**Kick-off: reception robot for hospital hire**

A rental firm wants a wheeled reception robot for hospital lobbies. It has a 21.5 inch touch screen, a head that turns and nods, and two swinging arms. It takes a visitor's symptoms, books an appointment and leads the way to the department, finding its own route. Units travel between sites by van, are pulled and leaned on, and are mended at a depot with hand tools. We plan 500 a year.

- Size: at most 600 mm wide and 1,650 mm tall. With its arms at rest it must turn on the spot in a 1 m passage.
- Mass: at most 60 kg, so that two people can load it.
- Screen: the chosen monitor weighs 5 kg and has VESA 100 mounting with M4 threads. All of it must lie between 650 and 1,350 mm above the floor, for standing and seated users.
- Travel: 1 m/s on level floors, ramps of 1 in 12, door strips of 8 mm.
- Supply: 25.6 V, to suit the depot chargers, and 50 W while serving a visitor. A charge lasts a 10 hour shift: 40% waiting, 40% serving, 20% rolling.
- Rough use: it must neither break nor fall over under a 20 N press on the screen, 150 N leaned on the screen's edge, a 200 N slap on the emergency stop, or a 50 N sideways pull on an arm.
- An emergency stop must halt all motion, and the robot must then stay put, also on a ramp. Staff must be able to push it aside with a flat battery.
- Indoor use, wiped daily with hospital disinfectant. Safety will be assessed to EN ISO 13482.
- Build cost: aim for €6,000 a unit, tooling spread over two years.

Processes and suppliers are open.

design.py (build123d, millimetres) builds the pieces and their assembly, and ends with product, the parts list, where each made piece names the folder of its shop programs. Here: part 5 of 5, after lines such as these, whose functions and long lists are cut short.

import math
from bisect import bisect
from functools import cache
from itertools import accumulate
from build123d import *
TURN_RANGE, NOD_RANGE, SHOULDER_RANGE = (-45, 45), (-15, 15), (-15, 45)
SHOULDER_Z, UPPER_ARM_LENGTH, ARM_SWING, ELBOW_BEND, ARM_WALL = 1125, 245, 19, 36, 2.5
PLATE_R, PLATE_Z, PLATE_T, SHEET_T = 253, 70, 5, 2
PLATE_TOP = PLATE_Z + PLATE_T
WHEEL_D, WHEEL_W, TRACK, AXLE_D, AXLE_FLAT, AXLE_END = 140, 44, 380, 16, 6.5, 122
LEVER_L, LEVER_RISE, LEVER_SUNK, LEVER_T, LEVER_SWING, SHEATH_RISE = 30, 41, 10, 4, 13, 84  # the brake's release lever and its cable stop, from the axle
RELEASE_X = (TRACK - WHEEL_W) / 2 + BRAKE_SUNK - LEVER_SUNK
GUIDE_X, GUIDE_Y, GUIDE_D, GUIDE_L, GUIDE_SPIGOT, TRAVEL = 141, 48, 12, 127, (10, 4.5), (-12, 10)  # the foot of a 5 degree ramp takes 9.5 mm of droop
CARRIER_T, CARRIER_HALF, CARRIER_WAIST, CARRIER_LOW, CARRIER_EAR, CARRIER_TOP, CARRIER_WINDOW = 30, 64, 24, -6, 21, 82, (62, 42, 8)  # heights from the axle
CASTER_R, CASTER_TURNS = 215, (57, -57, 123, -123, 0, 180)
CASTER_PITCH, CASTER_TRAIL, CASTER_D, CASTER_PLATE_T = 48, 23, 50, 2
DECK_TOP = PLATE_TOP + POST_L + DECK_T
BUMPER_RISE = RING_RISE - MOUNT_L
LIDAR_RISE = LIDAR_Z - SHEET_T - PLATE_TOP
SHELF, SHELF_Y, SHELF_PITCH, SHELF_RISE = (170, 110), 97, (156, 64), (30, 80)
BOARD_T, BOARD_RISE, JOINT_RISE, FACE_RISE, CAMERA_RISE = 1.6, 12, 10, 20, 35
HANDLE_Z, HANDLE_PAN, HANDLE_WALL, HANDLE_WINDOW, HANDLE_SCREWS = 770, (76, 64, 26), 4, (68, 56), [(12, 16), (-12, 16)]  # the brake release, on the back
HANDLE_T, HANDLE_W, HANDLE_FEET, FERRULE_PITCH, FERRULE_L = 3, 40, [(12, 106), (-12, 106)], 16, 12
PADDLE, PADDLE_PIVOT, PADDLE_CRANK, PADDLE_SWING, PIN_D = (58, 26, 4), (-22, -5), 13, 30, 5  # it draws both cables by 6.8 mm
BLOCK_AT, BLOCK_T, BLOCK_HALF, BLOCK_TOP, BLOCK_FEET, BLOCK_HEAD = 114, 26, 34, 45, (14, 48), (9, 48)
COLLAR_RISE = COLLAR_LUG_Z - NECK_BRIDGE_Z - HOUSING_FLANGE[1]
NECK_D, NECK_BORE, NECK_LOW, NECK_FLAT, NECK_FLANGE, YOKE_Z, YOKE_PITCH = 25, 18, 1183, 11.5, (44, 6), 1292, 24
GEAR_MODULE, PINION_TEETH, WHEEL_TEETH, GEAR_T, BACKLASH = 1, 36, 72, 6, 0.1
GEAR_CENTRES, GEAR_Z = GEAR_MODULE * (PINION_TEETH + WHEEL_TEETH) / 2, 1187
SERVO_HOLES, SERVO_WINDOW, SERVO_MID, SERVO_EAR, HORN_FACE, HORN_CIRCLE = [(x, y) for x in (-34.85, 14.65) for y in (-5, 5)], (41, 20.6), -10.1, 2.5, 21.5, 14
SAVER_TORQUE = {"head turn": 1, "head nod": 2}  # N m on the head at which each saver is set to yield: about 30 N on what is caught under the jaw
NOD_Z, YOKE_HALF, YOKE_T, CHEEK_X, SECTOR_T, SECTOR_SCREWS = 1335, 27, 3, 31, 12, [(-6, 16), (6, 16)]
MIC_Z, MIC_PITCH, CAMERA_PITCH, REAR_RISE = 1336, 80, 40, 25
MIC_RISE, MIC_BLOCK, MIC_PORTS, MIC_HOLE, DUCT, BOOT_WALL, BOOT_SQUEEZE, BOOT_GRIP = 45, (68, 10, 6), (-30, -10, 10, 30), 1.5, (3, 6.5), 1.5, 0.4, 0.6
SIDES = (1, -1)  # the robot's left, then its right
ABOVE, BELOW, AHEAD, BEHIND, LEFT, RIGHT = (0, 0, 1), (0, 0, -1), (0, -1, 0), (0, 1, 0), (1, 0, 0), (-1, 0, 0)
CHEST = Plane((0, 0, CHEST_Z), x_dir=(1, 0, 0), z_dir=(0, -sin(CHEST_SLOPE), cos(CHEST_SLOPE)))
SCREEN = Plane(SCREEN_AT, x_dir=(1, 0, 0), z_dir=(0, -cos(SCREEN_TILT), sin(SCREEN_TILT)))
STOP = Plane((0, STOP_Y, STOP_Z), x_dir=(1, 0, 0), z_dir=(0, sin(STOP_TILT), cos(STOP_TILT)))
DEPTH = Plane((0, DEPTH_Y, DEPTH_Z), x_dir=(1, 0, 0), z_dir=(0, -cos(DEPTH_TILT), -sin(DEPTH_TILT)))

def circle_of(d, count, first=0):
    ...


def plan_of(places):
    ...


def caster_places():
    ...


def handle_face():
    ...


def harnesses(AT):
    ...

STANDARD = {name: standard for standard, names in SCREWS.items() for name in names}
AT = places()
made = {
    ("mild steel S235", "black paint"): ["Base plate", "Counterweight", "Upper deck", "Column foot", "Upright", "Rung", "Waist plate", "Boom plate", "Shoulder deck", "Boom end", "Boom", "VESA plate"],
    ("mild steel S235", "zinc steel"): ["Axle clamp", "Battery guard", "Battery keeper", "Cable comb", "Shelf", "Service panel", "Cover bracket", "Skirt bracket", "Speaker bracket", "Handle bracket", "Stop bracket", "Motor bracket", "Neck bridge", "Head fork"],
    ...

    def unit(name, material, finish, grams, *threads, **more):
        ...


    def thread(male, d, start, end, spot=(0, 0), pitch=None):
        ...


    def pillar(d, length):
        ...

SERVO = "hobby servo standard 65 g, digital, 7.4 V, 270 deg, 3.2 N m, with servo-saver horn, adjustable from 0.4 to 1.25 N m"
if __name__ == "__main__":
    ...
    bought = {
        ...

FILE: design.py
        "Servo saver": unit(SERVO, "aluminium", "aluminium", 9, *[thread(False, 3, HORN_FACE, HORN_FACE - 5, spot) for spot in circle_of(HORN_CIRCLE, 4)]),
        "Circlip": unit("external circlip DIN 471 25 x 1.2", "spring steel", "blackened steel", 2, flexible=True),
        **{f"{name} bearing {ring}": {"bought": f"BEARING {number}"} for name, number in (("Arm", 6001), ("Neck", 6805)) for ring in ("inner", "outer")},
        **{f"Nod bearing {ring}": unit("flanged ball bearing F688ZZ 8 x 16 x 5", "steel", "steel", 2) for ring in ("inner", "outer")},
        "Lidar standoff": pillar(4, LIDAR_RISE),
        "Short shelf standoff": pillar(4, SHELF_RISE[0]),
        "Long shelf standoff": pillar(4, SHELF_RISE[1]),
        "Board standoff": pillar(3, BOARD_RISE),
        "Sensor board standoff": pillar(3, BOARD_RISE),
        "Bumper standoff": pillar(4, BUMPER_RISE),
        "Microphone standoff": pillar(3, MIC_RISE),
        "Collar standoff": pillar(3, COLLAR_RISE),
        "Face standoff": pillar(3, FACE_RISE),
        "Camera standoff": pillar(3, CAMERA_RISE),
        "Head standoff": pillar(3, REAR_RISE),
        "Column nut": {"bought": "ISO7040 M8"},
        **{f"{axis} limit nut": {"bought": "ISO7040 M6"} for axis in ("Turn", "Nod")},
        **{f"{sheet} nut": {"bought": "CLINCH M4"} for sheet in ("Shelf", "Speaker", "Bracket")},
        "Limit pin": {"bought": "ISO2338 6x16"},
        "Seam insert": {"bought": "INSERT M3x6"},
        "Lug insert": {"bought": "INSERT M4x8"},
        **{name: {"bought": standard} for name, standard in STANDARD.items()},  # threads in metal get medium thread locker; the axle clamps are tightened to 2 N m
        "Contact screw": {"bought": STANDARD["Contact screw"], "finish": "nickel"},  # it carries the charge, and goes in dry
    }

    def copies(*names, part=0, of=1):
        """The copies of these pieces, or one of several equal parts of them."""
        return [f"{name}-{k + 1}" for name in names for k in range(len(AT[name]) * part // of, len(AT[name]) * (part + 1) // of)]

    def put(way, travel, *names, **share):
        return [{"put": copies(*names, **share), "from": list(way), "travel": travel}]

    def fit(name, travel=32, **share):
        """Screws and other pieces that come in along their own Z; those with one direction share a step."""
        steps = {}
        for copy in copies(name, **share):
            way = AT[name][int(copy.rpartition("-")[2]) - 1].z_axis.direction
            steps.setdefault(tuple(round(v, 5) + 0 for v in way), []).append(copy)
        return [{"put": names, "from": list(way), "travel": travel} for way, names in steps.items()]

    def aside(name, way, travel, *steps):
        return [{"group": name, "steps": sum(steps, [])}, {"put": ["@" + name], "from": list(way), "travel": travel}]

    def clinched(sheet, nuts, way, **share):
        return aside(f"{sheet.lower()} {share['part'] + 1}", way, 32, fit(sheet, **share), fit(nuts, 8, **share))

    HANDS = [("left", LEFT, RIGHT, dict(part=0, of=2)), ("right", RIGHT, LEFT, dict(part=1, of=2))]
    FIRST, SECOND = dict(part=0, of=2), dict(part=1, of=2)

    def drive_steps(hand, out, inward, k):
        return (aside(f"{hand} drive", ABOVE, 210, put(ABOVE, 10, "Wheel carrier", **k), put(BELOW, 90, "Guide bush", **k), put(BELOW, 40, "Hub stator", "Hub rotor", "Hub tyre", "Hub brake", "Brake lever", **k),
                      put(BELOW, 20, "Axle clamp", **k), fit("Clamp screw", **k))
                + put(ABOVE, 60, "Wheel spring", **k) + aside(f"{hand} spring bridge", ABOVE, 60, put(ABOVE, 10, "Spring bridge", **k), fit("Bump stop", **k)))

    def motor_steps(hand, out, inward, k):
        return (aside(f"{hand} arm motor", ABOVE, 80, put(ABOVE, 10, "Motor bracket", **k), put(inward, 40, "Arm motor", "Arm motor output", **k), fit("Motor screw", **k))
                + fit("Motor foot screw", 10, **k) + put(out, 30, "Slip clutch", "Coupling disc", "Coupling hub", **k))

    def arm_steps(hand, out, inward, k):
        seats = [dict(part=2 * k["part"] + i, of=4) for i in range(2)]
        block = aside(f"{hand} bearing block", inward, 80, put(ABOVE, 10, "Bearing block", **k), put(inward, 20, "Arm bearing outer", "Arm bearing inner", **seats[0]),
                      put(out, 20, "Arm bearing outer", "Arm bearing inner", **seats[1]), fit("Encoder head", **k), fit("Sensor screw", **k))
        return aside(f"{hand} arm", out, 90, put(out, 10, "Upper spine", **k), put(inward, 20, "Shoulder shaft", "Elbow spacer", **k), fit("Flange screw", **k), fit("Outer elbow screw", **k),
                     put(out, 80, "Upper arm outer", **k), fit("Upper spine screw", **k), put(inward, 130, "Upper arm inner", **k), fit("Upper arm screw", 60, **k),
                     put(inward, 40, "Forearm outer", **k), put(inward, 40, "Forearm spine", **k), fit("Inner elbow screw", **k), fit("Forearm spine screw", **k),
                     put(inward, 50, "Forearm inner", **k), fit("Forearm screw", **k),
                     block, put(inward, 50, "Encoder spacer", **k), put(inward, 50, "Encoder ring", **k), fit("Encoder set screw", **k)) + fit("Block screw", **k) + fit("Coupling set screw", **k)

    order = sum([
        put(ABOVE, 10, "Base plate"),
        *[put(BELOW, 30, "Caster plate", "Caster fork", "Caster wheel", part=k, of=len(CASTER_TURNS)) for k in range(len(CASTER_TURNS))], fit("Caster washer", 80), fit("Caster screw", 80),
        *[put(BELOW, 30, "Counterweight", **k) for k in (FIRST, SECOND)], fit("Weight washer"), fit("Weight screw"), fit("Cliff sensor"), fit("Cliff screw"), fit("Safety edge"),
        fit("Guide rod"), fit("Droop stop", 140),
        *[drive_steps(*hand) for hand in HANDS], fit("Guide washer"), fit("Guide screw"), fit("Bridge screw"),  # a rod's two screws are tightened against each other
        fit("Sonar"), fit("Sonar screw"), fit("Sensor board standoff"), fit("Sensor board"), fit("Sensor board screw"),
        aside("guard", ABOVE, 140, fit("Battery guard"), *[fit("Battery pad", part=k, of=4) for k in (1, 2, 3)]), fit("Guard screw"),
        fit("Lidar standoff"), aside("lidar", ABOVE, 40, fit("Lidar plate"), fit("Lidar"), fit("Lidar screw")), fit("Lidar foot screw"),
        fit("Ring post"), fit("Deck post"), fit("Post screw"),
        fit("Bumper standoff"), fit("Bumper mount"), fit("Base ring front", 180), fit("Bumper washer"), fit("Bumper screw"),
        aside("upper frame", ABOVE, 60, fit("Upper deck"),
              aside("column", ABOVE, 20, fit("Column foot"), fit("Upright"), *[put(BEHIND, 40, "Rung", part=k, of=3) for k in (0, 1)], fit("Waist plate", 280), put(BEHIND, 40, "Rung", part=2, of=3),
                    fit("Boom plate"), fit("Shoulder deck"), fit("Rivet nut"), fit("Small rivet nut")),
              fit("Column bolt"), fit("Column nut")),
        fit("Deck screw"),
        put(BEHIND, 230, "Battery"), aside("keeper", BEHIND, 70, fit("Battery keeper"), fit("Battery pad", part=0, of=4)), fit("Keeper screw"),  # it is changed the same way, with the frame standing
        aside("dock", ABOVE, 40, fit("Dock block"), fit("Dock contact"), fit("Contact washer"), fit("Contact screw")), fit("Dock receiver"), fit("Dock screw"),
        put(BEHIND, 280, "Base ring rear"), fit("Ring sleeve"), fit("Ring screw"),
        fit("Cable comb", 5), fit("Comb screw", 50), fit("Tie mount"), fit("Grommet"),
        fit("Short shelf standoff"), clinched("Shelf", "Shelf nut", ABOVE, **FIRST), fit("Long shelf standoff"), fit("Wheel driver", 100), fit("Case screw", **FIRST),
        clinched("Shelf", "Shelf nut", ABOVE, **SECOND), fit("Shelf screw"), fit("Motion computer"), fit("Case screw", **SECOND),
        aside("speaker", ABOVE, 30, fit("Speaker bracket"), fit("Speaker nut"), fit("Speaker"), fit("Speaker screw")), fit("Speaker foot screw"),
        fit("Board standoff"), fit("Power board"), fit("Inertial unit"), fit("Amplifier"), fit("Board screw"),
        fit("Board spacer"), fit("Joint board"), fit("Joint board screw"), fit("Host computer"), fit("Host screw"),
        aside("service panel", ABOVE, 20, fit("Service panel"), fit("Main switch"), fit("Switch nut"), fit("Charge socket"), fit("Socket nut")), fit("Panel screw", 10),
        *[clinched("Cover bracket", "Bracket nut", ABOVE if k < 4 else BELOW, part=k, of=8) for k in range(8)], fit("Skirt bracket"), fit("Bracket screw"),
        put(handle_face().y_dir, 100, "Handle bracket"), fit("Handle foot screw"), put(handle_face().z_dir, 40, "Release handle", "Release paddle"), fit("Handle screw"),  # its cables go down through the deck
        *[motor_steps(*hand) for hand in HANDS],
        aside("stop button", ABOVE, 20, fit("Stop bracket"), put(STOP.y_dir, 70, "Stop pod"), fit("Stop button", 50)), fit("Stop foot screw"),
        *[arm_steps(*hand) for hand in HANDS],
        aside("neck", ABOVE, 40, fit("Neck housing"), put(BELOW, 20, "Neck bearing outer", "Neck bearing inner", **FIRST), put(ABOVE, 20, "Neck bearing outer", "Neck bearing inner", **SECOND),
              put(BELOW, 20, "Neck bridge"), fit("Turn limit bolt"), fit("Turn limit nut"), fit("Housing screw"), fit("Collar standoff"), fit("Neck shaft", 90),
              aside("turn gear", BELOW, 30, fit("Turn gear"), fit("Limit pin")), fit("Gear set screw"), put(BELOW, 10, "Circlip"),
              put(ABOVE, 10, "Servo spacer", **FIRST), put(ABOVE, 40, "Servo case", "Servo output", "Servo saver", **FIRST), fit("Servo screw", **FIRST), fit("Pinion", **FIRST), fit("Pinion screw", **FIRST)),
        fit("Neck bridge screw"),
        aside("front skirt", AHEAD, 420, put(AHEAD, 10, "Skirt front"), put(BEHIND, 60, "Seam block", "Seam tab"), fit("Seam insert"), fit("Lug insert"), put(AHEAD, 20, "Sensor cap"),
              put(BEHIND, 160, "Camera hood"), put(-DEPTH.z_dir, 30, "Depth camera"), fit("Depth camera screw")),
        fit("Lug screw"), fit("Skirt screw", **FIRST),
        put(AHEAD, 200, "Torso front"), fit("Torso screw", **FIRST),
        put(ABOVE, 80, "Chest inset"), fit("Neck collar", 80), fit("Collar screw"),
        aside("yoke", ABOVE, 70, fit("Yoke"), *[put(out, 15, "Nod bearing outer", "Nod bearing inner", **k) for _, out, _, k in HANDS], fit("Pivot washer"), fit("Pivot pin")), fit("Yoke screw"),
        aside("head frame", AHEAD, 60, fit("Head fork"), fit("Head frame"), fit("Fork screw"), fit("Face standoff"), fit("Microphone standoff"), fit("Camera standoff"),
              fit("Face board"), fit("Microphones"), fit("Camera"), fit("Face screw"), put(AHEAD, 20, "Microphone boot")),
        fit("Pivot screw"), fit("Nod limit bolt"), fit("Nod limit nut", 12), fit("Nod sector"), fit("Sector screw"),
        put(RIGHT, 10, "Servo spacer", **SECOND), put(RIGHT, 40, "Servo case", "Servo output", "Servo saver", **SECOND), fit("Servo screw", **SECOND), fit("Pinion", **SECOND), fit("Pinion screw", **SECOND),
        aside("boom", AHEAD, 160, fit("Boom"), put(BEHIND, 10, "Boom end"), fit("VESA plate")), fit("Boom bolt"),  # the screen's leads are drawn through it, and out of its mouth by their slack
        put(SCREEN.z_dir, 60, "Screen case", "Screen panel", "Screen aerial"),
        [{"put": [copy], "path": [list(SCREEN.z_dir * -12), [math.copysign(400, spot.position.X), 0, 0]]} for copy, spot in zip(copies("VESA screw"), AT["VESA screw"])],
        aside("face", AHEAD, 110, put(AHEAD, 10, "Head front"), put(AHEAD, 40, "Visor")), fit("Frame screw"), fit("Head standoff"),
        put(CHEST.y_dir, 130, "Head rear"), fit("Head screw", 70),
        put(BEHIND, 160, "Torso rear"), fit("Torso screw", **SECOND),
        put(BEHIND, 280, "Skirt rear"), fit("Skirt screw", **SECOND), fit("Seam screw"),
    ], [])

    ARM = ["Arm motor output", "Slip clutch", "Coupling disc", "Coupling hub", "Coupling set screw", "Shoulder shaft", "Arm bearing inner", "Encoder spacer", "Encoder ring", "Encoder set screw", "Upper spine", "Flange screw", "Elbow spacer",
           "Outer elbow screw", "Inner elbow screw", "Upper arm outer", "Upper arm inner", "Upper spine screw", "Upper arm screw",
           "Forearm spine", "Forearm outer", "Forearm inner", "Forearm spine screw", "Forearm screw"]
    bodies = {
        "chassis": ["Base plate-1"],
        "neck": copies("Neck shaft", "Neck bearing inner", "Turn gear", "Gear set screw", "Limit pin", "Circlip", "Yoke", "Yoke screw", "Nod bearing outer", "Nod limit bolt", "Nod limit nut")
        + copies("Servo case", "Servo spacer", "Servo screw", **SECOND),
        "head": copies("Head fork", "Nod bearing inner", "Pivot washer", "Pivot pin", "Pivot screw", "Nod sector", "Sector screw", "Head frame", "Fork screw", "Face standoff", "Camera standoff",
                       "Face board", "Microphone standoff", "Microphones", "Microphone boot", "Camera", "Face screw", "Head front", "Head rear", "Visor", "Frame screw", "Head standoff", "Head screw"),
        "turn pinion": copies("Servo output", "Servo saver", "Pinion", "Pinion screw", **FIRST),
        "nod pinion": copies("Servo output", "Servo saver", "Pinion", "Pinion screw", **SECOND),
        "paddle": copies("Release paddle"),
    }

    def joint(name, kind, parent, child, at, axis, limits=None, **more):
        return {"name": name, "type": kind, "on": parent, "moves": child, "at": list(at), "axis": list(axis), **({"range": list(limits)} if limits else {}), **more}

    joints = [
        joint("head turn", "hinge", "chassis", "neck", (0, 0, YOKE_Z), ABOVE, TURN_RANGE),
        joint("head nod", "hinge", "neck", "head", (0, 0, NOD_Z), LEFT, NOD_RANGE),
        joint("turn servo", "hinge", "chassis", "turn pinion", (GEAR_CENTRES, 0, GEAR_Z), ABOVE),
        joint("nod servo", "hinge", "neck", "nod pinion", (YOKE_HALF, 0, NOD_Z + GEAR_CENTRES), LEFT),
        joint("brake release", "hinge", "chassis", "paddle", AT["Release paddle"][0].position, RIGHT, (0, PADDLE_SWING), holds_by="hand"),
    ]
    drives = [{"joint": name, "by": [f"Servo case-{k}", f"Servo output-{k}"], "rated": SAVER_TORQUE[name], "peak": SAVER_TORQUE[name], "speed": speed} for k, name, speed in ((1, "head turn", 45), (2, "head nod", 30))]
    springs, stops, pulls, cables = [], [], [], []
    for (hand, out, _, k), side in zip(HANDS, SIDES):
        bodies[f"{hand} carrier"] = copies("Wheel carrier", "Guide bush", "Hub stator", "Hub brake", "Axle clamp", "Clamp screw", **k)
        bodies[f"{hand} wheel"] = copies("Hub rotor", "Hub tyre", **k)
        bodies[f"{hand} arm"] = copies(*ARM, **k)
        joints += [joint(f"{hand} suspension", "slide", "chassis", f"{hand} carrier", (side * GUIDE_X, GUIDE_Y, PLATE_TOP + CARRIER_EAR), ABOVE, TRAVEL),  # below 0 the wheel follows a dip in the floor
                   joint(f"{hand} wheel", "hinge", f"{hand} carrier", f"{hand} wheel", (side * TRACK / 2, 0, WHEEL_D / 2), LEFT),
                   joint(f"{hand} shoulder", "hinge", "chassis", f"{hand} arm", (side * (BLOCK_AT + BLOCK_T / 2), 0, SHOULDER_Z), RIGHT, SHOULDER_RANGE)]
        drives += [{"joint": f"{hand} wheel", "by": copies("Hub stator", "Hub rotor", **k), "rated": 4, "peak": 10, "speed": 982, "brake": True},  # 1.2 m/s
                   {"joint": f"{hand} shoulder", "by": copies("Arm motor", "Arm motor output", **k), "rated": 4, "peak": 4, "speed": 30}]  # what the clutch passes
        stops += [{"joint": f"{hand} suspension", "at": at, "between": [copies("Wheel carrier", **k)[0], copies(name, **k)[0]]} for at, name in zip(TRAVEL, ("Droop stop", "Bump stop"))]
        springs += [{"copy": copy, "from": [f"{hand} carrier", [side * GUIDE_X, way * GUIDE_Y, WHEEL_D / 2 + CARRIER_TOP]], "to": ["chassis", [side * GUIDE_X, way * GUIDE_Y, PLATE_TOP + GUIDE_L]]}
                    for copy, way in zip(copies("Wheel spring", **k), SIDES)]
        bodies[f"{hand} brake lever"] = copies("Brake lever", **k)
        joints.append(joint(f"{hand} brake lever", "hinge", f"{hand} carrier", f"{hand} brake lever", AT["Brake lever"][k["part"]].position, out, (0, LEVER_SWING)))
        pulls.append({"follows": f"{hand} brake lever", "drive": "brake release", "ratio": PADDLE_CRANK / LEVER_L, "cable": True})
        nipple, ferrule = ([list(handle_face().from_local_coords((-side * FERRULE_PITCH / 2, y, PADDLE_PIVOT[1] - PADDLE_CRANK))), list(-handle_face().y_dir)]
                           for y in (PADDLE_PIVOT[0], -HANDLE_PAN[1] / 2 - FERRULE_L))
        over, stop, eye = ([[side * RELEASE_X, 0, z], list(BELOW)] for z in (DECK_TOP + 40, WHEEL_D / 2 + SHEATH_RISE, WHEEL_D / 2 + LEVER_RISE))
        sheath = [["chassis", *ferrule], ["chassis", [side * 95, 95, 510], [side * 0.55, -0.35, -0.75]], [f"{hand} carrier", *over], [f"{hand} carrier", *stop]]
        cables += [{"d": 5, "finish": "black rubber", "through": sheath},  # a Bowden cable; its bow takes the suspension's travel
                   {"d": 1.5, "finish": "zinc steel", "through": [["paddle", *nipple], *sheath, [f"{hand} brake lever", *eye]]}]
    for k, (x, y) in enumerate(plan_of(caster_places()), 1):
        bodies[f"caster fork {k}"], bodies[f"caster wheel {k}"] = [f"Caster fork-{k}"], [f"Caster wheel-{k}"]
        joints += [joint(f"caster swivel {k}", "hinge", "chassis", f"caster fork {k}", (x, y, PLATE_Z), ABOVE),
                   joint(f"caster wheel {k}", "hinge", f"caster fork {k}", f"caster wheel {k}", (x, y + CASTER_TRAIL, CASTER_D / 2), LEFT)]

    def joined(small, large, how):
        """Joins each copy of the first piece to its own copy of the second."""
        return [[copy, f"{large}-{k * len(AT[large]) // len(AT[small]) + 1}", how] for k, copy in enumerate(copies(small))]

    joins = sum([
        [[upright_copy, copy, "weld"] for upright_copy in copies("Upright") for copy in copies("Column foot", "Rung", "Waist plate", "Boom plate", "Shoulder deck")],  # MAG fillets
        joined("Boom end", "Boom", "weld"), joined("VESA plate", "Boom", "weld"),
        joined("Guide bush", "Wheel carrier", "glue"),  # retaining compound
        joined("Arm bearing outer", "Bearing block", "press"), joined("Neck bearing outer", "Neck housing", "press"), joined("Nod bearing outer", "Yoke", "press"),
        joined("Limit pin", "Turn gear", "press"), joined("Grommet", "Upper deck", "snap"),
        joined("Shelf nut", "Shelf", "press"), joined("Speaker nut", "Speaker bracket", "press"), joined("Bracket nut", "Cover bracket", "press"),
        [[rivet, tube, "crimp"] for rivet, tube in zip(copies("Rivet nut", "Small rivet nut"), sorted(2 * copies("Rung")) + 2 * sorted(2 * copies("Upright"))[::-1])],  # set with a pulling tool
        joined("Seam block", "Skirt front", "glue"), joined("Seam tab", "Skirt front", "glue"), joined("Sensor cap", "Skirt front", "glue"), joined("Camera hood", "Skirt front", "glue"),  # ABS cement
        joined("Visor", "Head front", "glue"), joined("Chest inset", "Torso front", "glue"),  # double-sided acrylic tape
        joined("Tie mount", "Upper deck", "glue"), joined("Safety edge", "Base plate", "glue"), [[pad, sheet, "glue"] for pad, sheet in zip(copies("Battery pad"), copies("Battery keeper") + 3 * copies("Battery guard"))],  # their own adhesive backing
        [[insert, tab, "press"] for insert, tab in zip(copies("Seam insert", "Lug insert"), copies("Seam block", "Seam tab", "Seam block"))],  # knurled and melted in
    ], [])

    product = {
        "name": "Hospital reception robot",
        "yearly": 500,
        "pieces": {**{name: {"folder": name.lower().replace(" ", "_"), "material": material, "finish": finish} for (material, finish), names in made.items() for name in names}, **bought},
        "bodies": bodies,
        "joins": joins,
        "joints": joints,
        "stops": stops,
        "springs": springs,
        "drives": drives,
        "couples": [{"follows": "turn servo", "drive": "head turn", "ratio": -WHEEL_TEETH / PINION_TEETH, "between": ["Pinion-1", "Turn gear-1"]},
                    {"follows": "nod servo", "drive": "head nod", "ratio": -WHEEL_TEETH / PINION_TEETH, "between": ["Pinion-2", "Nod sector-1"]}, *pulls],
        "cables": cables,
        "rolls": {"along": list(AHEAD), "wheels": [["left wheel", "Hub tyre-1"], ["right wheel", "Hub tyre-2"], *[[f"caster wheel {k}", f"Caster wheel-{k}"] for k in range(1, len(CASTER_TURNS) + 1)]]},
        "order": order,
        "harnesses": harnesses(AT),
        "show": [
            {"move": {"roll": 300}, "seconds": 1.3},
            {"move": {"head nod": 14, "left shoulder": 10, "right shoulder": 10}, "light": True, "seconds": 0.6},
            {"move": {"head nod": 0, "head turn": 35, "left shoulder": 45, "right shoulder": 0}, "seconds": 1.3},
            {"move": {"head turn": -35, "left shoulder": 0, "right shoulder": 45}, "seconds": 1.7},
            {"move": {"head turn": 0, "right shoulder": 0, "roll": 0}, "seconds": 1.6},
        ],
        "spec": {"grams": 58000, "size": [540, None, 1485], "volts": 25.6, "watts": 50, "run_hours": 10, "mates": [["VESA plate-1", "VESA 100"]],
                 "loads": [{"on": copy, "newtons": newtons, "way": list(way)} for copy, newtons, way in (  # a touch, someone leaning, a slap, a pull at an arm
                     ("Screen panel-1", 20, BEHIND), ("Screen case-1", 150, BELOW), ("Stop button-1", 200, -STOP.z_dir), ("Forearm outer-1", 50, LEFT))]},
    }
